**Kick-off: arc-welding robot for training centres and small shops**

Vocational training authorities cannot find enough welding instructors, and the fabrication shops around them cannot find welders. The authorities buy by framework tender, and the shops tend to take the same machine. We will offer a six-axis arc-welding robot, delivered on its pedestal with its welding dress. Plan for 1,000 a year.

What it must do:
- Carry a 5 kg torch set at 1.44 m, from the base axis to the wrist centre. The set's centre of mass lies up to 150 mm ahead of the tool flange and 80 mm off its axis.
- Swing at least 300° about the base. Reach 120°/s in the three main axes and 280°/s in the wrist.
- Return to a taught point within 0.1 mm at the tool flange, anywhere in its range.
- Weld downhand on tables 800 mm high.

What it must fit:
- A concrete floor, on a footprint within 750 × 600 mm.
- Half-tonne hoists: under 500 kg with pedestal and dress.
- Tool flange ISO 9409-1-40-4-M6. The torch holder has a 20 mm pilot and four M6 screws on a 54 mm circle, and must be insulated from the arm.
- Our wire feeder (7.2 kg, four M6 feet at 240 × 116 mm) and covered wire spool (17 kg). Both ride on the robot.
- Our cabinet, with six 230 V servo drives.

Conditions:
- Two shifts, 5 to 40 °C, spatter and grinding dust. No oil may reach the work.
- ISO 10218-1. The arm stays put when power fails, and mechanical stops on the main axes withstand full speed.
- The tender asks for bearings and seals in catalogue sizes, and for electronics that can be changed with the robot on its pedestal.

Cost aim: €14,000 to make, without feeder, spool and cabinet. Processes and suppliers are open.

**Design reasoning**

**What the arm has to hold**

The torch set asks little of the wrist. With its centre 235 mm from the wrist centre and 80 mm off axis, it loads axes 4 and 5 with 5 × 9.81 × 0.248 = 12 N m, and axis 6 with 5 × 9.81 × 0.08 = 4 N m. The shoulder is the hard place. I estimate that upper arm, wrist, torch, feeder and lower arm act like 52 kg at the elbow. With a 600 mm lower arm leaning 70°, that is 52 × 9.81 × 0.6 × sin 70° = 288 N m before anything moves.

The reach fixes the links: 150 mm from base axis to shoulder, 600 to the elbow, then 720 forward and 120 up to the wrist centre. At 70° forward this gives 150 + 564 + 730 = 1,444 mm.

**Keeping weight off the elbow**

A motor at the elbow would be the simplest drive for axis 3. But the motor weighs 4.7 kg and its output gear nearly as much, and axis 2 would lift both. I put the drive beside the shoulder instead, where it turns a 170 mm crank, and a parallel rod carries the motion up. The price is a linkage that must not fold flat, so the controller keeps the links 25° away from it. There the rod carries most: 815 / (0.17 × sin 25°) = 11.3 kN at peak torque. Crank and rod are therefore ductile iron.

The three wrist motors sit behind the elbow for the same reason. At the wrist, their 6.3 kg would add 44 N m to axis 3. The spool stays on the gear housing, since at the elbow it would cost axis 2 another 17 × 9.81 × 0.6 × sin 70° = 94 N m. The feeder does ride over the elbow, close to the torch.

A counterweight on a 300 mm tail would need about 104 kg. Two tension springs do the work for far less. Each has 8 mm wire and 12.2 N/mm, and runs from a pivot 158 mm above the shoulder to the elbow axis. Together they give 112 N m at 30° and 540 N m at 70°. At 70° they outpull the weight by about 250 N m, which the motor must hold.

**Play, at a price**

Ready-made precision reducers would settle both ratio and play, but six of them would eat too much of €14,000. I use plain spur trains in the castings: 17:85, 15:80 and 14:76, or 145:1. A 3.2 N m motor then gives 3.2 × 144.76 × 0.88 = 407.6 N m, and 815 at peak. At 3,000 rpm the axis turns at 124°/s.

Plain spur gears fail on repeatability. With 0.04 mm of play a mesh, a main axis loses 0.58 mrad, or 0.88 mm at the flange at full reach. Finer fits won't bring that under 0.1 mm. So the last two wheels of each train carry a thin second gear, which four die springs turn against the pinion's other flank. At the output that preload is 4 × 75.7 × 5.5 × 0.068 = 113 N m. Only the motor's mesh still has play, worth 0.050 mm at the flange at full reach.

The output teeth now carry 407 / 0.095 + 1,190 = 5.5 kN on 25 mm of width. I estimate 1,160 N/mm² on the flanks, too near the limit of induction-hardened steel. All gears that we cut are case-hardened 16MnCr5, hobbed and ground.

Each output shaft drives the lower arm or the crank through three 10 mm dowels on a 50 mm circle, at 138 N/mm² of shear at peak torque. Six M10 screws clamp the joint. The dowel holes are reamed through both pieces once the screws are tight.

**Housings, forearm and wrist**

At 1,000 a year, castings this large don't repay die-casting tools. They are sand cast, with 1.5° of draft and 3 mm of stock on machined faces. Base, gear floor, gear housing and side covers are iron, since their weight sits low. Lower arm, elbow housing and wrist are A356 aluminium. Bearing seats and dowel holes of a joint are cut in one set-up.

The forearm is a welded S355 tube of 100 × 3 mm. Strength doesn't set its diameter. Two 34-tooth gears lie side by side in its front end and span 93 mm. Seats and wrist face are machined after welding.

Axis 4 has two spur stages, 42.5:1, for 23 N m against 12. Axes 5 and 6 use 4:1 belts, two shafts one inside the other, then spur and bevel gears, 32:1 in all. The bevels limit them to 18 and 6 N m. The tilting body is a closed drum with a sealing ring in each face, so spatter finds no gap into the grease.

A 62 mm acetal adapter insulates the torch holder. Its flange screws and the holder's inserts share no metal.

The pedestal is a welded box of 6 mm plate between two 20 mm plates. I allow 2 kN m of tipping, which puts about 2 N/mm² in the end walls. A casting would need a large pattern and save nothing.

**Cables, oil and stops**

The harness rises through a 58 mm bore on axis 1, takes a turn there to absorb the twist, and climbs inside the lower arm. The welding hoses run outside in a conduit. The oil rooms are shut, without breathers, and filled by measure, so the air inside takes up the oil's swell.

Axis 1 stops on a steel pin at 171°. In a full-speed crash the pin bends and is renewed. Axis 2 meets 65 J dampers, against an estimated ½ × 24 × 2.09² = 52 J with the drive off. The crank has a damper of its own for its downward swing; the other way, only a rubber buffer on the lower arm stops the rod.

**Building and servicing it**

Gear shafts are built at the bench, slid into mesh in a jig and lowered in together. The axis 1 train is gauged before its box is shut. Both cheeks follow, then lower arm with crank, upper arm, springs and harness. Measuring board and battery come out through a 116 × 240 mm window behind the sloping connector plate.

**Check against the brief**

- 5 kg at 1.44 m: met, 1,444 mm. Standing loads stay inside every axis's rated torque: 252 of 407 N m on axis 2, 12 of 23 and 18 on axes 4 and 5, 4 of 6 on axis 6. To load axis 3 fully, all 52 kg would have to lie 407 / (52 × 9.81) = 0.80 m ahead of the elbow, beyond the wrist centre.
- Swing: met, 340°.
- Speeds: met for each axis alone. At 3,000 rpm the gearing gives 124°/s in the main axes and more than 280°/s in the wrist. Missed when axes 4 to 6 all run at full speed in the worst directions, since motor 6 then needs 4 × (8.03 × 560 + 280) / 6 = 3,180 rpm. A 20-tooth pulley on motor 6, for 3.6:1, brings that to 3,180 × 3.6 / 4 = 2,860 rpm; its belt must be sized anew.
- 0.1 mm: missed at the worst places. At about 55° back, the balancing springs just cancel the preload, and the elbow can float by 0.544 mrad × 600 = 0.33 mm. The balancing springs must come down to 8 N/mm: at 70° they then outpull the weight by only 540 × 8 / 12.2 − 288 = 66 N m, and at 30° the weight outpulls them by 153 − 112 × 8 / 12.2 = 80 N m, both under the 113 N m preload. The wrist's gears have no sprung partners, so axis 5 can lose 0.14 mm at the flange where no load holds its flanks. The motor meshes can add 0.050 mm on axis 1, and 0.020 and 0.026 mm on axes 2 and 3 where no load holds them, so their 85-tooth wheels need sprung partners too. The gears of axes 4 and 5 must be set to half the play and tried for free running. Axis 5 then loses 85 × (0.02 / 34 + 0.02 / 17 / 5.67) = 0.068 mm, or 0.078 mm with axis 4's 0.039 mm at right angles. That leaves only 0.022 mm for axis 5's belt, whose play must be worked out, and the flange must then be measured at these places. Elsewhere, to be tested. In fast moves the sprung gears give briefly.
- 800 mm tables: met. With the lower arm 45° forward and the upper arm 30° down, the wrist stands 1,153 mm above the floor, 1,258 mm out. Axis 5 bends 60° of its 115° to point the torch straight down, with 1,153 − 800 − 85 − 62 = 206 mm under the adapter, and more with the arm raised.
- Footprint: met, 645 × 510 mm on the floor; base, connectors and hoses overhang it at the rear, motors and spool at the sides.
- Mass: met by estimate, 225 + 132 + 30 = 387 kg.
- Flange, torch holder, feeder, spool and drives: met, with four M6 on 40 mm, a 20 mm pilot and four M6 on 54 mm, feet at 240 × 116 mm, an arbor for the spool and six 230 V motors. Insulation: met at the adapter, with no metal path through it.
- Arm holds without power: every motor has a spring-applied brake; to be tested. Stops: missed on axis 1, whose pin bends at full speed and must be renewed; to be tested on axes 2 and 3. Axis 1 needs dampers sized for the whole arm's swing, which may take some of its spare 40°, and a pin too stout for them to bend. The rod needs a damper in place of its rubber buffer, sunk into the lower arm so that the rod stays clear of it up to the links' 25° limit. ISO 10218-1: to be tested.
- Dust, oil and 5 to 40 °C over two shifts: to be tested. The gear rooms are sealed, but the springs' rod ends lie open and need dust boots.
- Catalogue bearings and seals: met, and the belts are catalogue parts too. Bevel gears remain special parts.
- Board and battery changed on the pedestal: met, as the 80 × 170 mm board and the smaller battery pass the window.
- Cost: not costed; parts and labour must be priced against the €14,000 before release. Spur trains, sand castings and laser-cut sheet serve it.

One more weak spot: the harness loop at axis 1, the elbow crossing and the hose package bend tightly, so I want them cycled early.

**Open points**

Not yet in the model that follows:
- Dampers for axis 1 and the rod, axis 1's stouter pin, softer springs with boots on their rod ends, sprung partners for the 85-tooth wheels of axes 1 to 3, and closer gears on axes 4 and 5: release waits for these.
- Motor 6's pulley and belt: release waits for these too.

design.py (build123d, millimetres) builds the pieces and their assembly, and ends with product, the parts list, where each made piece names the folder of its shop programs. Its other words: bodies: what moves as one, the first standing still; joins: how the copies of a body hold; joints: a tree, each at 0 in the pose drawn; loops: pins that close a linkage; couples: gears, screws, belts and cables; followers: pushed along until they touch; springs: their two ends; order: each copy with the way it comes from, and how far; show: about six seconds of the product at work; stands: false if it is held, hung or bolted down; mounted: what a wall, door or bench holds; part_of: the larger machine; yearly: how many are made in a year; spec: the ratings, loads, sizes and flows of such a product; drives: what moves each axis; tools: tool points with their payload; harnesses: wires and cables with their ends, holds and runs, cut to length; fills: oil, gas, sand, potting or vacuum in a vessel, not drawn; tolerances: datums, sizes and fits that matter, by piece. Part 1 of 6:

FILE: design.py
"""Six-axis arc-welding robot with a parallel rod, 5 kg at 1.44 m, on its pedestal and with its welding dress."""

import math
from functools import cache
from types import SimpleNamespace

from build123d import *


UP, DOWN, FRONT, REAR, FAR, NEAR = (0, 0, 1), (0, 0, -1), (1, 0, 0), (-1, 0, 0), (0, 1, 0), (0, -1, 0)
SIDES = (-1, 1)

# Axes and links
SHOULDER_X, SHOULDER_Z = 150, 475
LOWER_ARM, ELBOW_OFFSET, FOREARM, FLANGE_REACH, CRANK = 600, 120, 720, 85, 170
POSE = {1: 0, 2: -17, 3: 49, 4: 10, 5: 75, 6: 0}
RANGE = {1: (-170, 170), 2: (-70, 70), 3: (-65, 70), 4: (-150, 150), 5: (-115, 115), 6: (-300, 300)}

# Fits and foundry allowances
PRESS, SEAT, SLIP = 0.04, 0.01, 0.04  # on a shaft's diameter: pressed hub, k6 bearing seat, sliding pilot
PINION_GRIP, SLEEVE_GRIP = 0.03, 0.025  # wrist pinions without a key: they still drive with the smallest shaft in the largest hole
LEAD, EDGE_BREAK = 0.5, 0.4  # chamfers: a lead-in, and on the cut edges that a hand meets
STOCK, DRAFT = 3, 1.5
PITCH = {2.5: 0.45, 3: 0.5, 4: 0.7, 5: 0.8, 6: 1, 8: 1.25, 10: 1.5, 12: 1.75, 16: 2}
CLEAR = {2.5: 2.9, 3: 3.4, 4: 4.5, 5: 5.5, 6: 6.6, 8: 9, 10: 11, 12: 13.5, 16: 18}
FINE = 1.5
FLOAT = 0.01  # the play of a bearing ring that slides on or in by hand

# Each housing joint is set by a round dowel and a diamond pin: diameter, length, length under the joint's face
HOUSING_DOWEL, SMALL_DOWEL, DIAMOND_PLAY = (8, 20, 11), (5, 16, 7), 0.02
PIN_COLLAR, COLLAR_SEAT = 1.5, 1.6  # width and thickness of a diamond pin's collar, and the depth of its spot face
DOWEL_POSITION = 0.06

# Pedestal
PEDESTAL_HEIGHT, PEDESTAL_X, PLATE = 500, -7, (645, 510, 20)
COLUMN, COLUMN_WALL = (475, 370), 6  # wall
COLUMN_HEIGHT = PEDESTAL_HEIGHT - 2 * PLATE[2]
ANCHORS = [(x, y) for x in (-225, 220) for y in (-224, 224)]
LEVELLING_HOLES = [(x, y) for x in (-290, 160) for y in (-224, 224)]
SPACER = 10
FOOT_SPIGOT = (22, 10)  # the rear feet stand on guide sleeves, so that a robot that is lifted off comes back to its place

# Base: z from the mounting face, axis 1 at the origin
FEET, FOOT_TOP = [(250, 0), (-190, 210), (-190, -210)], 40
BASE_PLAN = [(0, 0, 222), (-350, 150, 14), (-350, -150, 14)]
BASE_SKIRT, BASE_RIM, BASE_CROWN, BASE_WALL = 10, 90, 120, 12  # wall
WEDGE_TOP, SLOPE_MIDDLE, SLOPE = 192, (-305, 0, 135), 45
STOP_PIN_AT, STOP_PIN_D, BASE_PAD = (203, 0), 18, (-87, -160)
STOP_PIN_SEAT, STOP_PIN_BOSS = 45, 36  # depth of the seat, underside of its boss
BOTTOM_RIBS = [((x, s * y), s * angle) for x, y, angle in ((170, 98, 30), (-60, 190, 100), (-335, 134, 180)) for s in SIDES]  # a screw, and the way from it to the wall
BOTTOM_SCREWS, BOTTOM_RIB_W, BOTTOM_RIB_REACH = [place for place, _ in BOTTOM_RIBS], 14, 25
CONNECTOR_PLATE, PANEL_SPACER = (140, 290, 6), 16
WINDOW, GASKET, GASKET_FITTED = (116, 240), 3, 2  # board, battery and clamp carrier come out through the window
CONNECTOR_SCREWS = [(x, y) for x in (-60, 60) for y in (-134, 134)]
POWER_SOCKET, SIGNAL_SOCKET, USER_SOCKET, AIR_INLET, BRAKE_BUTTON = (-5, 68), (-26, -8), (14, -8), (14, -46), (-26, -46)
POWER_SOCKET_SCREWS = [(x, y) for x in (-16, 16) for y in (-41.5, 41.5)]
HOSE_BRACKET_Y, HOSE_BRACKET_T, HOSE_BRACKET_SCREWS, HOSE_KNEE, HOSE_LEAN = -95, 6, [(-38, -110), (-38, -80)], (-70, 45), 72
GUARD_Y, GUARD_T, GUARD_SCREWS, GUARD_EARTH = -25, 3, [(63, -100), (63, 50)], (48, 47, 48)
BOARD_AT, BOARD, BOARD_LIFT = (-304, 20), (80, 170, 1.6), 16  # all its screws lie under the window
BOARD_HOLES = [(x, y) for x in (-29, 35) for y in (-80, 0, 80)]
BOARD_SOCKETS = {**{k: (12, 45 - 15 * k) for k in range(1, 7)}, 7: (-33, -20), 8: (-20, -73)}  # pin 1 of resolvers 1 to 6, controller and battery
BATTERY_AT, BATTERY_PACK, BATTERY_SCREWS = (-301, -93), (46, 45, 69), [(-30, 0), (30, 0)]  # under the connector window
EARTH_STUD, BASE_EARTH, EARTH_WASHER = (32, 22), (-150, 115, 70), 0.6  # on the connector plate and under the base, both masked from paint
BASE_CLAMP, BASE_CLAMP_TURN, CARRIER, CARRIER_SCREWS = (-110, 0), 35, (30, 8), [(-305, 0), (-272, 0)]  # the clamp's carrier is screwed down under the window
TIE_MOUNT, CABLE_SADDLE = (32, 16, 10, 4), (19, 8, 5, 3)  # screw spacing, width, height, screw

# Gears: module, teeth, profile shift
MOTOR_PINION, FIRST_WHEEL = (1, 17, 0.2), (1, 85, -0.2)
FIRST_PINION, SECOND_WHEEL = (1.5, 15, 0.3), (1.5, 80, -0.3)
SECOND_PINION, OUTPUT_GEAR = (2.5, 14, 0.3), (2.5, 76, -0.3)
ROLL_PINION, ROLL_WHEEL = (0.8, 17, 0.2), (0.8, 85, -0.2)
ROLL_SHAFT, SPINDLE_GEAR = (1, 12, 0.3), (1, 102, -0.3)
WRIST_PINION, WRIST_WHEEL = (1, 24, 0.3), (1, 34, -0.3)
BEVEL_PINION, CROWN, MITRE, BEVEL_FACE = (1, 12, 0.3), (1, 68, -0.3), (1, 26, 0), 10
SMALL_PULLEY, LARGE_PULLEY, BELT_PITCH, BELT_WIDTH = 18, 72, 3, 9
PULLEY_WIDTH, PULLEY_HUB, PULLEY_HUB_D, TURN_PULLEY_BORE, BELT_SLACKEN, BELT_TIGHTEN = BELT_WIDTH + 1, 7, 18, 16.8, 4, 1.5
BACKLASH = 0.02  # off each gear's ground or lapped teeth: 0.04 a mesh, as much as 0.055 of centre distance
# The seats of a train are jig-bored within 0.02; pinions are ground in steps of 0.01 of tooth thickness, and picked to the gauged centres
MOTOR_SHIFT = 0.3  # a motor's pilot has this play, and the motor is pushed into mesh before it is screwed down

# Bearings and seals: bore, outside, width
MAIN_BEARING, OUTPUT_BEARING, SECOND_BEARING, FIRST_BEARING = (90, 210, 25), (70, 100, 20), (20, 42, 15), (15, 32, 9)
THIRD_BEARING, ELBOW_BEARING, ROD_BEARING = (40, 80, 18), (25, 47, 15), (20, 47, 20.6)
FRONT_BEARING, REAR_BEARING, SMALL_BEARING, TUBE_BEARING = (70, 100, 16), (60, 85, 13), (8, 19, 6), (17, 30, 7)
AXLE_BEARING, IDLER_BEARING, NEEDLE_BEARING, FLANGE_BEARING = (10, 26, 8), (8, 22, 7), (10, 14, 10), (15, 32, 9)
BEVEL_BEARING, PILOT_BEARING, NECK_BEARING = (12, 28, 8), (8, 16, 5), (10, 15, 4)
SHIM = 0.5  # picked at assembly to set a shaft's end play or a bevel gear's mesh
WAVE_SPRING, WAVE_FITTED = (14.3, 18.8, 0.25), 1.6  # 3 high when free; 50 N on the bend shaft's floating bearing
HUB_SEAL, TUBE_SEAL, OUTPUT_SEAL, FOREARM_SEAL, NECK_SEAL = (130, 160, 12), (65, 80, 8), (70, 90, 7), (78, 100, 10), (65, 80, 8)
SPINDLE_SEAL, PINION_SEAL, FLANGE_SEAL, DRUM_SEAL, ELBOW_SEAL = (40, 52, 7), (16, 28, 7), (20, 28, 4), (73, 1.8), (25, 46, 0.3)

# Keys to DIN 6885: width, height, length
OUTPUT_KEY, SECOND_KEY, FIRST_KEY, SMALL_KEY = (14, 9, 25), (8, 7, 16), (5, 5, 14), (3, 3, 8)
TURN_KEY_LIFT = 0.4  # the turn shaft is a tube, so its key lies this much shallower in it, and deeper in the pulley

# Axis 1, in the base's frame
MAIN_BEARING_Z, INNER_BOLT_CIRCLE, OUTER_BOLT_CIRCLE, MAIN_BOLTS = 134, 113, 187, 12  # as the RU148 has them
FLOOR_UNDERSIDE, FLOOR_TOP, TUB_TOP, NECK_R = 175, 188, 250, 115
TUB_PLAN = [(150, -62, 20), (150, 62, 20), (108, 124, 20), (15, 137, 120), (-182, 102, 22), (-212, 0, 190), (-182, -102, 22), (15, -137, 120), (108, -124, 20)]
FLOOR_SCREWS = [(x, s * y) for x, y in ((137, 45), (98, 112), (-42, 116), (-172, 90)) for s in SIDES]
FLOOR_DOWELS, FLOOR_DATUM, FILLER, FILLER_SEAT = [(122, -78), (-76, 108)], 155, (-66, -4), 261
DRAIN, DRAIN_SEAT = (-135, -78), 157
TURN_STOP = [(-215, -11, 4), (-186, -11, 8), (-160, -24, 6), (-160, 24, 6), (-186, 11, 8), (-215, 11, 4)]  # its buffers meet the stop pin squarely at 171 degrees
TURN_STOP_FOOT, TURN_BUFFER = 136, (-200.5, 151)
TURN_SECOND_ANGLE, TURN_MOTOR, TUB_PAD = 199.5, (-110, 64), (-170, -4)

# Gear trains: heights over the inner bearings' faces
TRAIN_WIDTH, MOTOR_SEAT, OUTPUT_BORE, OUTPUT_SEAT = 53, 80, 78, 28

# Scissor gears take the play out of the last two meshes of axes 1 to 3: a thin gear lies on each wheel, and springs in the wheel turn it against the pinion's other flanks
# Foot and face: the wheel's teeth; top: its hub's end; hand: the way the springs push, chosen so that the wide teeth carry the larger standing load of axes 2 and 3
# Snap ring: groove, outside, thickness; spring: its size; radius: the springs' line of action; peg: shank, and its flat from the axis
OUTPUT_SCISSOR = SimpleNamespace(gear=OUTPUT_GEAR, foot=2, face=27, top=37.5, hub=95, width=5.6, web=5.6, ring=(93, 99.8, 2.5), hand=-1, spring=16, radius=68, peg=(8, 5))
SECOND_SCISSOR = SimpleNamespace(gear=SECOND_WHEEL, foot=34, face=47, top=52, hub=40, width=3.6, web=2.1, ring=(38.5, 43.1, 1.5), hand=1, spring=10, radius=43, peg=(5, 3))
SCISSOR_SPRINGS, DIE_SPRING_FREE, DIE_SPRING_FITTED, DIE_SPRING_SEAT = 4, 25, 19.5, 19  # ISO 10243; the seat lies this far behind the pocket's radius
SCISSOR_PLAY, SCISSOR_END_PLAY, PEG_GRIP, PEG_ROOM = 0.1, 0.2, 0.02, 0.3  # off the hub, under the snap ring, on a peg's shank, under its head
SCISSOR_PIN, SCISSOR_PIN_HOLE = (6, 12, 8.5), 6.4  # keeps a scissor wound up out of mesh, and stands free in mesh: diameter, length, length in the wheel

# Cheeks and side covers: (x, z) from the shoulder axis, y from the middle
CHEEK = [(0, 0, 141), (-172, -90, 44), (-168, -160, 48), (-88, -178, 46)]
CHEEK_INSIDE, CHEEK_FLOOR, TRAY_INSET = 72, 101, 23
CHEEK_FACE = CHEEK_FLOOR + TRAIN_WIDTH
SHAFT_END = TRAIN_WIDTH + OUTPUT_BEARING[2] + OUTPUT_SEAL[2] + 1
COVER_SCREWS = [(0, 126), (89, 89), (126, 0), (89, -89), (35, -129), (-35, -180), (-92, -209), (-201, -100), (-174, -39), (-125, 37), (-89, 89)]
COVER_DOWELS = [(-64, 110), (-60, -200)]
COVER_SCREW_SEAT, CAP_SEAT, CAP_R, CAP_SCREW_CIRCLE = 165, 193, 68, 152
SIDE_SECOND_ANGLE, SIDE_MOTOR = 225, (-136.5, -136.5)
OIL_PLUG, PLUG_SEAT, COVER_PAD = (-32, 94), 179, (100, -32)
SPRING_PIVOT, LIFTING_EYE = 158, 204
HARNESS_CLAMP, BRANCH_MOUNT, CLAMP_BORE, CLAMP_REACH, CLAMP_LEAN = (-126, -160), (-169, -90), 30, 36, 25

# Stop of axis 2: two dampers on a bridge between the cheeks, which the lower arm's horns meet; angles from straight down
SHOULDER_END, BRIDGE_LEAN, DAMPER_SPREAD = 72, 9, 27
DAMPER, DAMPER_R, DAMPER_Y, HORN_Y = (37, 33), 106, 24, (15, 37)

# Stop of the crank: the rod's lower eye meets a third damper on the saddle's front wall, 5 degrees before the crank reaches the bridge
CRANK_END, CRANK_HUB_R, DAMPER_BOSS = -66, 40, (32, 30)

# Motors: body square, flange square, flange thickness, bolt circle, pilot, length, cap radius, cap overhang, cap height
MAIN_MOTOR = SimpleNamespace(body=78, flange=92, lip=10, bolts=108, screw=6, hole=CLEAR[6], pilot=60, length=174, cap=48, overhang=54, lid=30, shaft=19, rear=12, nose=44, reach=56, socket=12)
WRIST_MOTOR = SimpleNamespace(body=57, flange=58, lip=7, bolts=68, screw=4, hole=5, pilot=30, length=192, cap=29, overhang=45, lid=30, shaft=10, rear=6, nose=8, reach=38, socket=0)

# Lower arm: z from the shoulder to the elbow; rows of z, back, front, near side, far side
ARM_ROWS = [(0, -58, 66, -62, 39), (70, -26, 91, -62, 39), (150, -6, 94, -62, 40), (230, -10, 93, -61, 48), (310, -14, 90, -60, 55),
            (390, -17, 86, -59, 56), (460, -21, 76, -58, 56), (530, -29, 56, -57, 55), (600, -38, 38, -55, 55)]
ARM_WALL, HUB_R, HEAD_R = 10, 72, 44  # wall
HUB_NEAR, HUB_FAR, HEAD_HALF = -70, 42, 58
SHAFT_BOLT_CIRCLE, SHAFT_HOLES, SHAFT_DOWEL = 50, 9, (10, 40)  # every third hole takes a dowel, and these carry the torque
ARM_COVER, ARM_COVER_AT = (76, 136, 2), (95, -11, 160)
ARM_COVER_SCREWS = [(x, y) for x in (-30, 30) for y in (-60, 60)]
ARM_BUFFER = (-30, 0, 415)  # the rod meets it with axis 3 at -68 or 72.5 degrees from axis 2
ARM_WINDOW = (436, 37)  # behind the elbow: lower end and half width; the end is a half circle, as the arm's twist is highest there
ARM_BARS = [(22, -26, 150), (16, -16, 450)]  # cast bridges that the harness is tied to
ROD_EYE, ROD_HALF, ROD_FRONT = 28, 16, 8

# Springs
SPRING_Y, SPRING_D, SPRING_WIRE, SPRING_COILS, SPRING_END = 118, 52, 8, 46, 24
SPRING_TIP, SPRING_CONE, CONED_COILS, PLUG_NECK, PLUG_FACE = 40, 30.5, 3, 23.7, 25.5
SPRING_SPAN = math.sqrt(LOWER_ARM**2 + SPRING_PIVOT**2 - 2 * LOWER_ARM * SPRING_PIVOT * math.cos(math.radians(POSE[2])))
SPRING_FITTED = SPRING_SPAN - 2 * SPRING_END
SPRING_FREE = 376.5  # 40 working coils, stretched by 17.5 with the arm upright (210 N) and by 141 at 70 degrees (1730 N)

# Upper arm: x along the forearm from the elbow axis; (y, z) of the gear case from axis 4
FORK_INSIDE, FORK_OUTSIDE, STUB_BOSS, STUB_FACE = 61, 78, 56, 88
STUB_PILOT, STUB_THREAD, STUB_THREAD_SPAN, STUB_TAPPED = 32, 35, (80, 98), 9  # the pilot centres a stub shaft, the thread sets the preload
TAIL_BORE, TAIL_SEAT, TAIL_NECK = 25, 77.5, 18
CASE_REAR, CASE_STEP, CASE_FLOOR, CASE_FRONT, NECK_FRONT = -85, -35, -8, 6, 167
CASE = [(44, 48, 46), (0, 49, 46), (-44, 48, 46), (-70, -16, 20), (-54, -42, 22), (54, -42, 22), (70, -16, 20)]
CASE_ROOM = [(40, 37, 39), (-40, 40, 42), (-40, -30, 26), (0, 0, 59), (40, -30, 26)]  # the belts' dry room
GEAR_ROOM, GEAR_ROOM_X, GEAR_COVER = [(40, 36, 24), (-40, 40.5, 37), (0, 0, 54.5)], -47, 10  # the oil room of axis 4
GEAR_COVER_SCREWS, GEAR_COVER_DOWELS = [(68, 50), (24, 71), (-64, -6), (-54, -42), (54, -42), (64, -6)], [(50, 66), (-42, -48)]
CASE_PLUG = (-68, 44)
BELT_WINDOW, BELT_COVER_Z, BELT_COVER_SCREWS = (-60, 46), 55.5, [(-42, -30), (-42, 30)]  # under the case: front edge, half width
MOTOR_PLATE, MOTOR_SLIDE, SLIDE_SCREWS = 12, 6, [(0, -36.5), (0, 36.5)]
PLATE_SCREWS = [(s * y, z) for y, z in ((24, 88), (84.5, 14), (68, -48)) for s in SIDES]
PLATE_DOWELS = [(-77, -26), (72, 72)]
ROLL_MOTOR, BEND_MOTOR, TURN_MOTOR_AT = (0, 48), (-48.8, -12), (48.8, -12)  # 249 mm belts
FRONT_BEARING_X, REAR_BEARING_X, SPINDLE_END, SPINDLE_GEAR_X = 140, -4, GEAR_ROOM_X - GEAR_COVER, -26
NECK_SEAL_X = REAR_BEARING_X + REAR_BEARING[2] + 1 + NECK_SEAL[2]
BEND_BELT_X, TURN_BELT_X, ROLL_WHEEL_X, ROLL_WHEEL_WIDTH = -83, -69.5, GEAR_ROOM_X + 1, 7.5
TAIL_BAR = (-116, -4, 26)
TUBE_D, TUBE_WALL, TUBE_FROM, TUBE_TO = 100, 3, 182, 565  # wall
USER_BRACKET, USER_BRACKET_SCREWS, USER_OUTLETS, AIR_OUTLET = (88, 124), [(-63, 106), (-63, 134)], [(-82, 59), (-82, 80)], (-82, 38)
CABLE_SADDLES = [(-80, 14), (-92, 42)]

# Wrist: x from the wrist centre, y along axis 5
WRIST_REAR, WRIST_THROAT, WRIST_NOSE, WRIST_HALF, WRIST_GAP = -125, -43, 41, 45, 26
WRIST_RECESS, RECESS_PLUG, WRIST_FIXING = 46.5, (-108, 0), (-60, -20)
WRIST_COVER_D, WRIST_CAP_D, WRIST_CAP_FACE = 76, 32, 49.5
WRIST_CAP_THREAD, COVER_GROOVE, COVER_GROOVE_Y = 43, (68.8, 3.2), 41  # where the cap's M32 x 1 begins; the groove for the set screws
WRIST_SCREW_AT, WRIST_SCREW_GRIP, WRIST_SCREW_LEAN = (27.5, 28), 55, 9  # the screws lean, so that a straight driver passes the cheeks
WRIST_DOWELS, BEARING_PLATE, BEARING_PLATE_SCREWS = [(0, -42), (0, 42)], 2, [(y, z) for y in (-16, 16) for z in (-17, 17)]
WRIST_SHAFT_Y = (WRIST_PINION[1] + WRIST_WHEEL[1]) / 2
TURN_GEARS_X, BEND_GEARS_X, WRIST_GEAR_WIDTH, WHEEL_SHOULDER, WHEEL_BORE = -147, -137, 9, -127.5, 10
TUBE_BEARING_X, NECK_BEARING_X, PINION_SHOULDER, PINION_SHANK = -161, -142.5, -47.5, 30
BEND_SHAFT_D, BEND_SHANK, TURN_SHAFT_D, TURN_SHAFT_BORE = 10, (6, 16), 20, 12
DRUM_HALF, DRUM_GAP, DRUM_GLAND, CHEEK_BORE, MITRE_ROOM, MITRE_FLOOR = 18.5, 0.3, 1.55, 70, 29, 7.5
CROWN_WEB, CROWN_BOLT_CIRCLE, IDLER_PILOT, IDLER_END, AXLE_BEARING_Y, AXLE_COLLAR = 23.5, 36, 26, 30.5, 33, 12
MITRE_HUB, IDLER_MITRE_END, FLANGE_MITRE_END, FLANGE_BEARING_X = 20, 20.5, 18, 24
TILT_NECK_D, TILT_FRONT, NOSE_RING = 48, 68, 7
TILT_FACE, NOSE_GAP, NOSE_SCREW_SEAT = 69.5, 0.5, 72.5  # the nose ring's spigot clamps the bearings, so its flange stays clear of the face
FLANGE_D, FLANGE_RECESS, FLANGE_BOLT_CIRCLE = 50, 25, 40  # ISO 9409-1-40-4-M6
ADAPTER_D, ADAPTER_LENGTH = 73, 62
ADAPTER_SLEEVE, TORCH_INSERT, TORCH_BOLT_CIRCLE, TORCH_PILOT = (10, 22), (8.5, 12.7), 54, 20

# Welding dress, in the upper arm's frame
FEEDER_PLATE_Z, FEEDER_PLATE_T, FEEDER_PLATE_FRONT, FEEDER_PLATE_KNEE, FEEDER_TAIL, FEEDER_TAIL_ANGLE = 219, 4, -48, -474, 70, 48
FEEDER_PLATE_SCREWS, FEEDER_BUFFER = [(-62, -15), (-62, 15)], (-255, -30)
FEEDER_FEET = [(x, y) for x in (-362, -122) for y in (-58, 58)]
FEEDER_HALF, FEEDER_INLETS = 95, [(-424, -50, 272), (-424, -22, 272), (-428, -40, 308), (-432, -40, 345), (-424, 10, 266), (-428, 45, 306)]
STAY_T, STAY_W = 4, 24
U_BOLT_AT, U_BOLT_SPAN, U_BOLT_LEG = (-25, -20), 60, (-12, 38)
CLIP_AT, CLIP_REACH, CLIP_LEAN, CLIP_BRACKET_T, CLIP_BRACKET_SCREWS = (-220, 78), 17, 5, 3, [(-CRANK, 62), (-CRANK, 78)]
HOSE_PLATE, HOSE_HEIGHT, HOSE_HOLE, CONDUIT_D = (76, 76, 4), 40, 48, 42
SUPPORT_FOOT, SUPPORT_STUD, SUPPORT_R, SUPPORT_ANGLE, GLAND_LENGTH = (-22, -32), 12, 280, 28, 46
SPOOL_Y, SPOOL_D, SPOOL_W, SPOOL_HUB = 222, 345, 125, 100


# ---------------------------------------------------------------- places

def polar(r, angle, centre=(0, 0)):
    return centre[0] + r * math.cos(math.radians(angle)), centre[1] + r * math.sin(math.radians(angle))


def heading(a, b):
    return math.degrees(math.atan2(b[1] - a[1], b[0] - a[0]))


def circle_of(d, count, start=0, centre=(0, 0)):
    return [polar(d / 2, start + 360 * k / count, centre) for k in range(count)]


def on_x(x, places=((0, 0),)):
    return [(x, y, z) for y, z in places]


def on_y(y, places=((0, 0),)):
    return [(x, y, z) for x, z in places]


def on_z(z, places=((0, 0),)):
    return [(x, y, z) for x, y in places]


def shifted(places, by):
    return [(p[0] + by[0], p[1] + by[1], *p[2:]) for p in places]


def at(point, out=UP, turn=0):
    """The place at a point with its z along out; its x lies along the frame's x, or along y where out does."""
    across = Vector(FAR) if abs(out[0]) > 0.99 else Vector(FRONT) - Vector(out) * out[0]
    return Plane(point, across, out).location * Rot(0, 0, turn)


def spot(frame, *point):
    return tuple((frame * Pos(*point)).position)


def way(frame, direction):
    return tuple((frame * Pos(*direction)).position - frame.position)


def lean(height):
    return abs(height) * math.tan(math.radians(DRAFT))


def centres(pinion, wheel):
    return pinion[0] * (pinion[1] + wheel[1]) / 2


def tip(gear):
    return gear[0] * (gear[1] + 2 + 2 * gear[2])


def between(a, from_a, b, from_b, side):
    """The shaft that lies at these distances from two others, to the left (1) or right (-1) of the line from a to b."""
    span = math.dist(a, b)
    return polar(from_a, heading(a, b) + side * math.degrees(math.acos((from_a**2 + span**2 - from_b**2) / (2 * from_a * span))), a)


def meshed(turn, wheel, wheel_at, pinion, pinion_at):
    """The turn of a pinion whose teeth stand in the gaps of a wheel."""
    line = heading(wheel_at, pinion_at)
    return (line + 180 + (line - turn) * wheel[1] / pinion[1] + 180 / pinion[1]) % (360 / pinion[1])


def take_up(s):
    """The turn, the way its springs push, that brings a scissor from the middle of the play onto the pinion's flank."""
    return s.hand * math.degrees(BACKLASH / (s.gear[0] * s.gear[1] / 2))


def scissor_place(s):
    """On its wheel, turned through the whole play."""
    return Pos(0, 0, s.face) * Rot(0, 0, 2 * take_up(s))


def spring_seats(s):
    """On a wheel's face, over the seat of each spring, which lies along x."""
    return [Rot(0, 0, 360 * (k + 0.5) / SCISSOR_SPRINGS) * Pos(s.radius, -s.hand * DIE_SPRING_SEAT, s.face) * Rot(0, 0, 90 * s.hand) for k in range(SCISSOR_SPRINGS)]


def spring_places(s):
    return [seat * at((0, 0, -s.spring / 2 - PEG_ROOM), FRONT) for seat in spring_seats(s)]


def peg_places(s):
    return [seat * Pos(DIE_SPRING_FITTED + s.peg[1], 0, 0) * Rot(0, 0, 180) for seat in spring_seats(s)]


def ring_height(s):
    return s.face + s.web + SCISSOR_END_PLAY


def train(frame, second_angle, motor_at, side, motor_turn):
    """The three spur stages of a main axis, about the z of its frame. The scissors hold each layshaft's pinion against one flank of its wheel."""
    second = polar(centres(SECOND_PINION, OUTPUT_GEAR), second_angle)
    first = between(second, centres(FIRST_PINION, SECOND_WHEEL), motor_at, centres(MOTOR_PINION, FIRST_WHEEL), side)
    second_turn = meshed(take_up(OUTPUT_SCISSOR), OUTPUT_GEAR, (0, 0), SECOND_PINION, second)
    first_turn = meshed(second_turn + take_up(SECOND_SCISSOR), SECOND_WHEEL, second, FIRST_PINION, first)
    rotor_turn = meshed(first_turn, FIRST_WHEEL, first, MOTOR_PINION, motor_at)
    return SimpleNamespace(frame=frame, second_at=second, first_at=first,
                           second=frame * at((*second, 0), UP, second_turn), first=frame * at((*first, 0), UP, first_turn),
                           rotor=frame * at((*motor_at, MOTOR_SEAT), UP, rotor_turn), motor=frame * at((*motor_at, MOTOR_SEAT), UP, motor_turn))


BASE = Pos(0, 0, PEDESTAL_HEIGHT + SPACER)
SLOPE_FACE = Pos(SLOPE_MIDDLE) * Rot(0, -SLOPE, 0)
GASKET_SEAT = SLOPE_FACE * Pos(0, 0, -GASKET_FITTED)
PANEL = BASE * SLOPE_FACE * Pos(0, 0, CONNECTOR_PLATE[2])
SHOULDER = BASE * Pos(SHOULDER_X, 0, SHOULDER_Z)
ARM = SHOULDER * Rot(0, POSE[2], 0)
CRANK_FRAME = SHOULDER * Rot(0, POSE[3], 0)
ROD = CRANK_FRAME * Pos(-CRANK, 0, 0) * Rot(0, POSE[2] - POSE[3], 0)
ELBOW = ARM * Pos(0, 0, LOWER_ARM) * Rot(0, POSE[3] - POSE[2], 0)
CASE_AXIS = ELBOW * at((0, 0, ELBOW_OFFSET), FRONT)
ROLL = CASE_AXIS * Rot(0, 0, POSE[4])
WRIST = ELBOW * Pos(FOREARM, 0, ELBOW_OFFSET) * Rot(POSE[4], 0, 0)
TILT = WRIST * Rot(0, POSE[5], 0)
FLANGE = TILT * at((0, 0, 0), FRONT, POSE[6])
SPRING_LEAN = math.degrees(math.asin(LOWER_ARM * math.sin(math.radians(POSE[2])) / SPRING_SPAN))
SPRING_FEET = [SHOULDER * Pos(0, s * SPRING_Y, SPRING_PIVOT) * Rot(0, SPRING_LEAN, 0) for s in SIDES]
SPRING_ENDS = SPRING_FEET + [foot * Pos(0, 0, SPRING_SPAN) * Rot(0, 180, 0) for foot in SPRING_FEET]
TRAINS = [train(BASE * Pos(0, 0, FLOOR_TOP), TURN_SECOND_ANGLE, TURN_MOTOR, 1, 180),
          train(SHOULDER * at((0, -CHEEK_FLOOR, 0), NEAR), SIDE_SECOND_ANGLE, SIDE_MOTOR, 1, SIDE_SECOND_ANGLE),
          train(SHOULDER * at((0, CHEEK_FLOOR, 0), FAR), -SIDE_SECOND_ANGLE, (SIDE_MOTOR[0], -SIDE_MOTOR[1]), -1, -SIDE_SECOND_ANGLE)]
TURN_TRAIN, SIDE_TRAIN = TRAINS[:2]
ROLL_SHAFT_AT = between((0, 0), centres(ROLL_SHAFT, SPINDLE_GEAR), ROLL_MOTOR, centres(ROLL_PINION, ROLL_WHEEL), 1)
INNER_BOLTS = circle_of(INNER_BOLT_CIRCLE, MAIN_BOLTS, 180 / MAIN_BOLTS)
OUTER_BOLTS = circle_of(OUTER_BOLT_CIRCLE, MAIN_BOLTS, TURN_SECOND_ANGLE + 180 / MAIN_BOLTS)
CAP_SCREWS = circle_of(CAP_SCREW_CIRCLE, 3, 45)
WRIST_MOTOR_BOLTS = circle_of(WRIST_MOTOR.bolts, 4, 45)
SLIDE_BOLTS = shifted(SLIDE_SCREWS, BEND_MOTOR) + shifted(SLIDE_SCREWS, TURN_MOTOR_AT)
WRIST_SCREWS = [Pos(WRIST_REAR, s * WRIST_SCREW_AT[0], up * WRIST_SCREW_AT[1]) * Rot(0, 90 - up * WRIST_SCREW_LEAN, 0) for up in SIDES for s in SIDES]
FLANGE_BOLTS, FLANGE_DOWEL = circle_of(FLANGE_BOLT_CIRCLE, 4, 45), (0, FLANGE_BOLT_CIRCLE / 2)
TORCH_BOLTS, TORCH_DOWEL = circle_of(TORCH_BOLT_CIRCLE, 4), polar(29, 22.5)
WRIST_COVER_SCREWS = [Pos(0, s * COVER_GROOVE_Y, 0) * at((0, 0, 0), out) for s in SIDES for out in (FRONT, DOWN)]
TURN_BUFFERS = [Pos(TURN_BUFFER[0], s * (TURN_STOP[-1][1] - lean(FLOOR_TOP + STOCK - TURN_BUFFER[1])), TURN_BUFFER[1]) * Rot(-s * (90 + DRAFT), 0, 0) for s in SIDES]
ARM_DAMPERS = [Rot(0, -BRIDGE_LEAN - s * DAMPER_SPREAD, 0) * at((-s * DAMPER[1], DAMPER_Y, -DAMPER_R), (s, 0, 0)) for s in SIDES]
CRANK_DAMPER = Rot(0, CRANK_END, 0) * Pos(-CRANK, 0, -ROD_EYE - DAMPER[1])
DAMPERS = [*ARM_DAMPERS, CRANK_DAMPER]
FEEDER_TAIL_FRAME = Pos(FEEDER_PLATE_KNEE, 0, FEEDER_PLATE_Z) * Rot(0, -FEEDER_TAIL_ANGLE, 0)
U_BOLT_LEGS = shifted([(0, s * U_BOLT_SPAN / 2) for s in SIDES], U_BOLT_AT)
SUPPORT_BAND = Pos(0, -SUPPORT_R, -GLAND_LENGTH) * Rot(-SUPPORT_ANGLE, 0, 0) * Pos(0, SUPPORT_R, 0)
CROWN_BOLTS, CROWN_DOWEL = [polar(CROWN_BOLT_CIRCLE / 2, a) for a in (60, 120, 240, 300)], (-CROWN_BOLT_CIRCLE / 2, 0)


def shaft_bolts(turn=0):
    return [p for k, p in enumerate(circle_of(SHAFT_BOLT_CIRCLE, SHAFT_HOLES, turn)) if k % 3]


def shaft_dowels(turn=0):
    return circle_of(SHAFT_BOLT_CIRCLE, SHAFT_HOLES // 3, turn)


def mount_screws(size, *places):
    return [(x + s * size[0] / 2, y) for x, y, *_ in places for s in SIDES]


# ---------------------------------------------------------------- sketches

def wrap(circles, inset=0):
    """The outline drawn anticlockwise round circles (x, y, r); a negative r is a hollow corner."""
    circles = [(x, y, r - inset) for x, y, r in circles]
    pairs = list(zip(circles, circles[1:] + circles[:1]))
    normals = [heading(a, b) - math.degrees(math.acos((a[2] - b[2]) / math.dist(a[:2], b[:2]))) for a, b in pairs]
    with BuildSketch() as sketch:
        with BuildLine():
            for k, (a, b) in enumerate(pairs):
                start, end = normals[k - 1], normals[k]
                swing = (end - start) % 360 if a[2] > 0 else -((start - end) % 360)
                if a[2]:
                    ThreePointArc(*(polar(a[2], start + swing * t, a) for t in (0, 0.5, 1)))
                Line(polar(a[2], end, a), polar(b[2], end, b))
        make_face()
    return sketch.sketch


def rounded(corners, inset=0):
    """A polygon through corners (x, y, radius), anticlockwise."""
    circles = []
    for before, corner, after in zip(corners[-1:] + corners, corners, corners[1:] + corners[:1]):
        bend = (heading(corner, after) - heading(before, corner) + 180) % 360 - 180
        r = math.copysign(max(corner[2] - math.copysign(1, bend) * inset, 1), bend) if corner[2] else 0
        circles.append((*polar((r + inset) / math.cos(math.radians(bend / 2)), heading(before, corner) + bend / 2 + 90, corner), r))
    return wrap(circles)


def oblong(x0, x1, y0, y1, r, inset=0):
    return rounded([(x0, y0, r), (x1, y0, r), (x1, y1, r), (x0, y1, r)], inset)


def centred(length, width, r):
    return oblong(-length / 2, length / 2, -width / 2, width / 2, r)


def disc(d, centre=(0, 0), hole=0):
    with BuildSketch() as sketch:
        with Locations(centre):
            Circle(d / 2)
            if hole:
                Circle(hole / 2, mode=Mode.SUBTRACT)
    return sketch.sketch


def level(axis, value):
    """The sketch plane across an axis: (y, z) for X, (x, z) for Y, (x, y) for Z."""
    return {"X": Plane.YZ.offset(value), "Y": Plane.XZ.offset(-value), "Z": Plane.XY.offset(value)}[axis]


# ---------------------------------------------------------------- features

FEATURES = []  # the machined features, in the order in which they were cut


def note(kind, **sizes):
    FEATURES.append(SimpleNamespace(kind=kind, **sizes))


def slab(sketch, axis, start, end, mode=Mode.ADD):
    return extrude(level(axis, start) * sketch, end - start, dir={"X": FRONT, "Y": FAR, "Z": UP}[axis], mode=mode)


def tapered(outline, shape, axis, steps, mode=Mode.ADD):
    """One outline at several levels, each with its inset: draft, flanges and broken edges."""
    return loft([level(axis, value) * outline(shape, inset) for value, inset in steps], ruled=True, mode=mode)


def spun(profile, places=(Location(),), mode=Mode.ADD):
    """A revolve of (radius, z) corners about the z of each place."""
    with BuildSketch(Plane.XZ) as section:
        Polygon(*[p for k, p in enumerate(profile) if math.dist(p, profile[k - 1]) > 1e-6], align=None)
    body = revolve(section.sketch, Axis.Z, mode=Mode.PRIVATE)
    with Locations(*places):
        add(body, mode=mode)


def boss(points, out, d, height, edge=1, mode=Mode.ADD):
    """Drafted bosses whose tops, d across, stand on the points."""
    spun([(0, -height), (d / 2 + lean(height), -height), (d / 2, -edge), (d / 2 - edge, 0), (0, 0)], [at(p, out) for p in points], mode)


def blend(builder, radius):
    """Cast radii where the last feature meets the body."""
    fillet(builder.edges(Select.NEW), radius)


def stepped(start, steps, outward, lead):
    """The corners of (diameter, end) steps, with a lead-in on each edge that stands out; (from, to, end) is a cone."""
    corners, z = [], start
    for k, step in enumerate(steps):
        r0, r1, end = step[0] / 2, step[-2] / 2, step[-1]
        rise = outward * (r0 - steps[k - 1][-2] / 2) if k else 2 * lead
        fall = outward * (r1 - steps[k + 1][0] / 2) if k + 1 < len(steps) else 2 * lead
        a, b = (max(min(lead, v), 0) * (r0 == r1 and r0 > 0) for v in (rise, fall))
        corners += [(r0 - outward * a, z), (r0, z + a), (r1, end - b), (r1 - outward * b, end)]
        z = end
    return [p for k, p in enumerate(corners) if not k or math.dist(p, corners[k - 1]) > 1e-6]


def turned(start, outside, inside=0, lead=LEAD, threads=()):
    """A turned body about z: steps outside, and a plain bore or steps inside. Threads are (d, pitch, from, to)."""
    inside = inside if isinstance(inside, list) else [(inside, outside[-1][-1])]
    outer, inner = stepped(start, outside, 1, lead), stepped(start, inside, -1, lead)
    spun(outer + inner[::-1])
    note("turn", outer=outer, inner=inner, threads=threads)


def groove(d, root, start, width):
    spun([(root / 2, start), (d / 2, start), (d / 2, start + width), (root / 2, start + width)], mode=Mode.SUBTRACT)
    note("groove", d=d, root=root, start=start, width=width)


def point_of(d):
    return d / 2 / math.tan(math.radians(59))


def drilled(points, out, d, depth, sink=0):
    """Through holes; sink is the diameter of a 90 degree countersink."""
    mouth = [(sink / 2, 0), (d / 2, (d - sink) / 2)] if sink else [(d / 2, 0)]
    spun([(0, 0), *mouth, (d / 2, -depth), (0, -depth)], [at(p, out) for p in points], Mode.SUBTRACT)
    note("drill", points=points, out=out, d=d, depth=depth, sink=sink)


def tapped(points, out, d, depth, through=False, pitch=None):
    pitch = pitch or PITCH[d]
    core, deep = d - pitch, depth + 2 * pitch
    floor = [(0, -depth)] if through else [(core / 2, -depth), (core / 2, -deep), (0, -deep - point_of(core) * (core <= 25))]
    spun([(0, 0), (d / 2, 0), (d / 2, -depth), *floor], [at(p, out) for p in points], Mode.SUBTRACT)
    note("tap", points=points, out=out, d=d, depth=depth, through=through, pitch=pitch, core=core, deep=deep)


def reamed(points, out, d, depth, through=False, lead=LEAD):
    core, deep = round(d) - (0.15 if d <= 13 else 0.25), depth + 1
    floor = [(0, -depth)] if through else [(core / 2, -depth), (core / 2, -deep), (0, -deep - point_of(core))]
    spun([(0, 0), (d / 2 + lead, 0), (d / 2, -lead), (d / 2, -depth), *floor], [at(p, out) for p in points], Mode.SUBTRACT)
    note("ream", points=points, out=out, d=d, depth=depth, through=through, core=core, deep=deep, lead=lead)


def bored(points, out, d, depth, opening=0, lead=LEAD):
    """H7 seats with a flat floor and a lead-in; opening is the hole that is there before."""
    spun([(0, 0), (d / 2 + lead, 0), (d / 2, -lead), (d / 2, -depth), (0, -depth)], [at(p, out) for p in points], Mode.SUBTRACT)
    note("bore", points=points, out=out, d=d, depth=depth, opening=opening, lead=lead)


def seated(points, out, bearing, shim=0, play=0):
    """Blind bearing seats, relieved under the inner ring."""
    bore, outside, width = bearing
    bored(points, out, outside + play, width + shim)
    spot_faced([tuple(Vector(p) - Vector(out) * (width + shim + 1)) for p in points], out, round(0.75 * outside + 0.25 * bore), 1)


def spot_faced(points, out, d, height):
    """Flat seats on the points, cleared to a height above them."""
    spun([(0, 0), (d / 2, 0), (d / 2, height), (0, height)], [at(p, out) for p in points], Mode.SUBTRACT)
    note("spot", points=points, out=out, d=d, height=height)


def pin_holes(points, out, d, depth):
    """The blind holes of a dowel and a diamond pin; the mating piece shuts the pin's collar in its spot face."""
    seat = [tuple(Vector(points[1]) - Vector(out) * COLLAR_SEAT)]
    reamed(points[:1], out, d, depth)
    spot_faced(seat, out, d + 2 * PIN_COLLAR + 1, COLLAR_SEAT)
    reamed(seat, out, d, depth - COLLAR_SEAT)


def faced(area, out, height=STOCK + 1, walled=False):
    """Takes off what stands over a placed sketch: an open face, or a pocket with walls."""
    extrude(area, height, dir=out, mode=Mode.SUBTRACT)
    note("pocket" if walled else "face", area=area, out=out, height=height)


def back_faced(point, out, d, height):
    """A face behind a bore, cut through it from the side that out names."""
    spun([(0, 0), (d / 2, 0), (d / 2, -height), (0, -height)], [at(point, out)], Mode.SUBTRACT)
    note("back_face", points=[point], out=out, d=d, height=height)

def key_seat(key, d, z):
    """A seat for a round-ended key on the +x side of a shaft."""
    with BuildSketch(level("X", d / 2 - 0.6 * key[1])) as seat:
        with Locations((0, z)):
            SlotOverall(key[2], key[0], rotation=90)
    faced(seat.sketch, FRONT, 0.6 * key[1] + 0.1, walled=True)


def keyway(key, d, start, end):
    top = d / 2 + 0.4 * key[1] + 0.2
    slab(oblong(0, top, -key[0] / 2, key[0] / 2, 0), "Z", start, end, Mode.SUBTRACT)
    note("keyway", width=key[0], top=top, start=start, end=end)


def half_tooth(module, count, shift, r):
    """Half the angle of a 20 degree involute tooth at a radius, in degrees."""
    pressure, pitch_r = math.radians(20), module * count / 2
    roll = math.acos(min(pitch_r * math.cos(pressure) / r, 1))
    thickness = module * (math.pi / 2 + 2 * shift * math.tan(pressure)) - BACKLASH
    return math.degrees(thickness / 2 / pitch_r + math.tan(pressure) - pressure - math.tan(roll) + roll)


def teeth(gear, start, end):
    """Spur teeth, with one tooth on +x."""
    module, count, shift = gear
    top, root = tip(gear) / 2 + 0.05, tip(gear) / 2 - 2.25 * module
    foot = max(module * count / 2 * math.cos(math.radians(20)), root)
    flank = [(r, half_tooth(module, count, shift, r)) for r in (foot + (top - foot) * share for share in (0, 0.08, 0.25, 0.5, 0.75, 1))]
    step = 360 / count
    with BuildSketch() as gap:
        with BuildLine():
            left, right = [polar(r, a) for r, a in flank], [polar(r, step - a) for r, a in flank]
            floor = [polar(root, flank[0][1]), polar(root, step - flank[0][1])] if foot > root + 0.01 else []
            Spline(*left)
            Spline(*right)
            Polyline(left[0], *floor, right[0])
            Polyline(left[-1], polar(top + module / 2, step / 2), right[-1])
        make_face()
    cutter = slab(gap.sketch, "Z", start, end, Mode.PRIVATE)
    with PolarLocations(0, count):
        add(cutter, mode=Mode.SUBTRACT)
    note("teeth", gear=gear, start=start, end=end)


def scissor_bed(s):
    """What a wheel has for its scissor: a groove for the snap ring, the stop pin's hole, and a pocket for each spring, whose seat is flat right across."""
    groove(s.hub - SCISSOR_PLAY, s.ring[0], ring_height(s), s.ring[2] + 0.1)
    depth, guide, relief = s.spring + PEG_ROOM, s.spring / 2 + 1, s.spring / 4 + 0.25
    slots = [wrap([(guide + 1, 0, guide), (DIE_SPRING_FREE + s.peg[1], 0, guide)]), wrap([(relief, side * s.spring / 2, relief) for side in SIDES])]
    for slot in slots:
        for seat in spring_seats(s):
            faced(seat * Pos(0, 0, -depth) * slot, UP, depth, walled=True)
    spot_faced([(s.radius, 0, s.face - SCISSOR_PIN[2])], UP, SCISSOR_PIN[0], SCISSOR_PIN[2])


def plate(sketch, thickness):
    slab(sketch, "Z", 0, thickness)
    note("plate", sketch=sketch, thickness=thickness)


def dressed(edges):
    """Breaks cut edges of a plate that is too large to be tumbled."""
    note("dress", edges=edges)
    chamfer(edges, EDGE_BREAK)


def folded(path, width, thickness):
    """A strip along y, bent at an inner radius of 1.5 thicknesses; path holds the (x, z) corners of its underside."""
    radius, under, over = 1.5 * thickness, [], []
    runs = [heading(a, b) for a, b in zip(path, path[1:])]
    for corner, before, after in zip(path, runs[:1] + runs, runs + runs[-1:]):
        bend = (after - before + 180) % 360 - 180
        under.append((*corner, bool(bend) * (radius + thickness * (bend > 0))))
        over.append((*polar(thickness / math.cos(math.radians(bend / 2)), before + bend / 2 + 90, corner), bool(bend) * (radius + thickness * (bend < 0))))
    slab(rounded(under + over[::-1]), "Y", -width / 2, width / 2)
    note("strip", path=path, width=width, thickness=thickness, radius=radius)


# ---------------------------------------------------------------- castings

@cache
def base_skin():
    with BuildPart() as skin:
        tapered(wrap, BASE_PLAN, "Z", [(BASE_SKIRT, 0), (WEDGE_TOP, lean(WEDGE_TOP))])
        with Locations(SLOPE_FACE):
            Box(400, 500, 200, align=(Align.CENTER, Align.CENTER, Align.MIN), mode=Mode.SUBTRACT)
        slab(rounded([(-150, BASE_RIM, 10), (300, BASE_RIM, 0), (300, 210, 0), (-216, 210, 0)]), "Y", -250, 250, Mode.SUBTRACT)
        spun([(0, BASE_RIM), (212, BASE_RIM), (226, 200), (0, 200)], mode=Mode.SUBTRACT)  # room for the tub to swing
        wall = [e for face in skin.faces() if abs(face.normal_at().Z) < 0.04 for e in face.edges()]
        fillet([e for e in wall if e.center().Z > BASE_RIM - 20], 6)
        spun([(0, BASE_RIM - 1), (208, BASE_RIM - 1), (108, BASE_CROWN), (73, BASE_CROWN + 1), (70, MAIN_BEARING_Z + 9), (0, MAIN_BEARING_Z + 9)])
        blend(skin, 4)
        tapered(rounded, [(-364, -171, 10), (-190, -199, 10), (-190, 199, 10), (-364, 171, 10)], "Z", [(BASE_SKIRT, -1), (27, -0.4), (31, 4)])
        blend(skin, 2.5)
        for s in SIDES:
            pad = [(-226, 170, 8), (-20, 190, 8), (-20, 215, 8), (-160, 234, 30), (-226, 234, 16)]
            tapered(rounded, [(x, s * y, r) for x, y, r in pad][::s], "Z", [(BASE_SKIRT, 0), (FOOT_TOP - 2, 0.8), (FOOT_TOP + 2, 4)])
            blend(skin, 2.5)
            boss(on_z(BASE_CROWN + 9, [(x, s * 122) for x in (-2, 38)]), UP, 20, 22, 3)  # pads for the calibration marks
            blend(skin, 4)
        tapered(rounded, [(200, -34, 8), (278, -30, 22), (278, 30, 22), (200, 34, 8)], "Z", [(BASE_SKIRT, 0), (FOOT_TOP - 2, 0.8), (FOOT_TOP + 2, 4)])
        blend(skin, 4)
        boss(on_z(-STOCK, FEET), DOWN, 45, 16)
        boss(on_z(BASE_RIM + 6, [STOP_PIN_AT]), UP, 25, 10)
        blend(skin, 4)
        boss(on_z(BASE_RIM + 9.5, [BASE_PAD]), UP, 14, 8)
    return skin.part


@cache
def base_room():
    """The hollow under the base, with the cable bore and the connector window"""
    with BuildPart() as room:
        tapered(wrap, BASE_PLAN, "Z", [(0, BASE_WALL - 2), (WEDGE_TOP - BASE_WALL, BASE_WALL + 1.5)])
        with Locations(SLOPE_FACE * Pos(0, 0, -BASE_WALL)):
            Box(400, 500, 200, align=(Align.CENTER, Align.CENTER, Align.MIN), mode=Mode.SUBTRACT)
        slab(rounded([(-158, BASE_RIM - BASE_WALL, 8), (300, BASE_RIM - BASE_WALL, 0), (300, 210, 0), (-230, 210, 0)]), "Y", -250, 250, Mode.SUBTRACT)
        spun([(0, BASE_RIM - BASE_WALL), (223, BASE_RIM - BASE_WALL), (238, 200), (0, 200)], mode=Mode.SUBTRACT)
        spun([(0, 70), (198, 70), (198, BASE_RIM - BASE_WALL + 1), (106, BASE_CROWN - 13), (44, BASE_CROWN - 13), (36, BASE_CROWN - 5), (36, 150), (0, 150)])
        for place, angle in BOTTOM_RIBS:
            rib = [(*end, BOTTOM_RIB_W / 2) for end in (place, polar(BOTTOM_RIB_REACH, angle, place))]
            tapered(wrap, rib, "Z", [(-1, 0), (BASE_RIM + 10, -1.8)], Mode.SUBTRACT)
        boss(on_z(STOP_PIN_BOSS, [STOP_PIN_AT]), DOWN, 40, 56, 4, Mode.SUBTRACT)
        boss(on_z(BASE_EARTH[2] - 2, [BASE_EARTH[:2]]), DOWN, 20, 34, 1, Mode.SUBTRACT)
        boss([spot(Pos(0, 0, -10) * GASKET_SEAT, *p, -13) for p in CONNECTOR_SCREWS[2:]], DOWN, 16, 30, 3, Mode.SUBTRACT)  # keep the upper screws' holes blind
        extrude(SLOPE_FACE * Pos(0, 0, -20) * centred(*WINDOW, 12), 30)
    return room.part


@cache
def cast_base():
    with BuildPart() as part:
        add(base_skin())
        add(base_room(), mode=Mode.SUBTRACT)
    return part.part


def make_base():
    with BuildPart() as part:
        add(cast_base())
        for foot in FEET:
            faced(level("Z", 0) * disc(48, foot), DOWN)
        spot_faced(on_z(BASE_CROWN - 11, INNER_BOLTS), DOWN, 15, STOCK)
        spot_faced([BASE_EARTH], DOWN, 22, STOCK)
        tapped([BASE_EARTH], DOWN, 5, 11)
        tapped(on_z(BASE_SKIRT, BOTTOM_SCREWS), DOWN, 5, 11)
        faced(level("Z", MAIN_BEARING_Z + 6) * disc(144), UP)
        faced(level("Z", MAIN_BEARING_Z) * disc(160, hole=MAIN_BEARING[0] - SLIP), UP, 6, walled=True)
        drilled(on_z(MAIN_BEARING_Z, INNER_BOLTS), UP, CLEAR[8], 26)
        spot_faced(on_z(FOOT_TOP, FEET), UP, 32, STOCK)
        drilled(on_z(0, FEET), DOWN, CLEAR[16], FOOT_TOP)
        bored(on_z(0, FEET[1:]), DOWN, FOOT_SPIGOT[0], FOOT_SPIGOT[1] + 1, CLEAR[16], lead=1)
        spot_faced(on_z(BASE_RIM + 4, [STOP_PIN_AT]), UP, 26, STOCK)
        reamed(on_z(BASE_RIM + 4, [STOP_PIN_AT]), UP, STOP_PIN_D, STOP_PIN_SEAT)
        faced(GASKET_SEAT * centred(176, 390, 8), way(GASKET_SEAT, UP))
        tapped([spot(GASKET_SEAT, *p) for p in on_z(0, CONNECTOR_SCREWS)], way(GASKET_SEAT, UP), 6, 11)
    return part.part


@cache
def floor_skin():
    with BuildPart() as skin:
        tapered(rounded, TUB_PLAN, "Z", [(FLOOR_UNDERSIDE - 2, 3), (FLOOR_UNDERSIDE + 1, 0.5), (FLOOR_TOP + STOCK, 0)])
        spun([(0, MAIN_BEARING_Z - STOCK), (NECK_R - 1, MAIN_BEARING_Z - STOCK), (NECK_R, FLOOR_UNDERSIDE), (0, FLOOR_UNDERSIDE)])
        blend(skin, 4)
        boss(on_z(163, [TURN_TRAIN.second_at]), DOWN, 58, 13, 3)
        blend(skin, 4)
        boss(on_z(170, [TURN_TRAIN.first_at]), DOWN, 46, 6, 2)
        boss(on_z(146, circle_of(2 * NECK_R, 4, 30)), DOWN, 16, 30, 3)  # ribs round the neck
        blend(skin, 2.5)
        for s in SIDES:
            tapered(rounded, [(-2, s * 112 - 17, 5), (42, s * 112 - 17, 5), (42, s * 112 + 17, 5), (-2, s * 112 + 17, 5)], "Z", [(137, 3), (139, 1), (176, 0)])  # calibration lugs
            blend(skin, 2.5)
        lug = [(TURN_STOP_FOOT, 0), (165, 0), (170, 1.3), (FLOOR_UNDERSIDE - 1, 5), (FLOOR_TOP + STOCK, 5)]  # z, and the flare at its root
        loft([level("Z", z) * rounded([(x, y + math.copysign(flare, y), r) for x, y, r in TURN_STOP], lean(FLOOR_TOP + STOCK - z)) for z, flare in lug], ruled=True)
        boss(on_z(DRAIN_SEAT - 2, [DRAIN]), DOWN, 25, 20)
    return skin.part


@cache
def cast_gear_floor():
    with BuildPart() as part:
        add(floor_skin())
        seat = MAIN_BEARING_Z + MAIN_BEARING[2] - STOCK
        spun([(0, 125), (103, 125), (102, seat), (FLOOR_DATUM / 2 - STOCK, seat), (FLOOR_DATUM / 2 - STOCK - 1, 200), (0, 200)], mode=Mode.SUBTRACT)
    return part.part


def make_gear_floor():
    seat = MAIN_BEARING_Z + MAIN_BEARING[2]
    with BuildPart() as part:
        add(cast_gear_floor())
        faced(level("Z", FLOOR_TOP) * rounded(TUB_PLAN, -14), UP)
        bored(on_z(FLOOR_TOP), UP, HUB_SEAL[1], HUB_SEAL[2], FLOOR_DATUM)
        seated(on_z(FLOOR_TOP, [TURN_TRAIN.second_at]), UP, SECOND_BEARING)
        seated(on_z(FLOOR_TOP, [TURN_TRAIN.first_at]), UP, FIRST_BEARING)
        reamed(on_z(FLOOR_TOP, FLOOR_DOWELS), UP, 8, 15, through=True)
        drilled(on_z(FLOOR_TOP, FLOOR_SCREWS), UP, CLEAR[8], 15)
        tapped(on_z(FLOOR_TOP, [DRAIN]), UP, 16, FLOOR_TOP - DRAIN_SEAT, through=True, pitch=FINE)
        faced(level("Z", MAIN_BEARING_Z) * disc(2 * NECK_R + 2), DOWN)
        bored(on_z(MAIN_BEARING_Z), DOWN, MAIN_BEARING[1], MAIN_BEARING[2], 146)
        bored(on_z(seat), DOWN, FLOOR_DATUM, FLOOR_TOP + STOCK + 0.5 - seat, 146)  # true to the bearing's seat: the shafts' seats are placed from it
        tapped(on_z(seat, OUTER_BOLTS), DOWN, 8, 17)
        spot_faced(on_z(FLOOR_UNDERSIDE, FLOOR_SCREWS), DOWN, 15, STOCK)
        spot_faced(on_z(DRAIN_SEAT, [DRAIN]), DOWN, 27, STOCK)
        for buffer in TURN_BUFFERS:
            tapped([spot(buffer, 0, 0, 0)], way(buffer, UP), 8, 9.5)
    return part.part


def at_shoulder(places):
    return shifted(places, (SHOULDER_X, SHOULDER_Z))
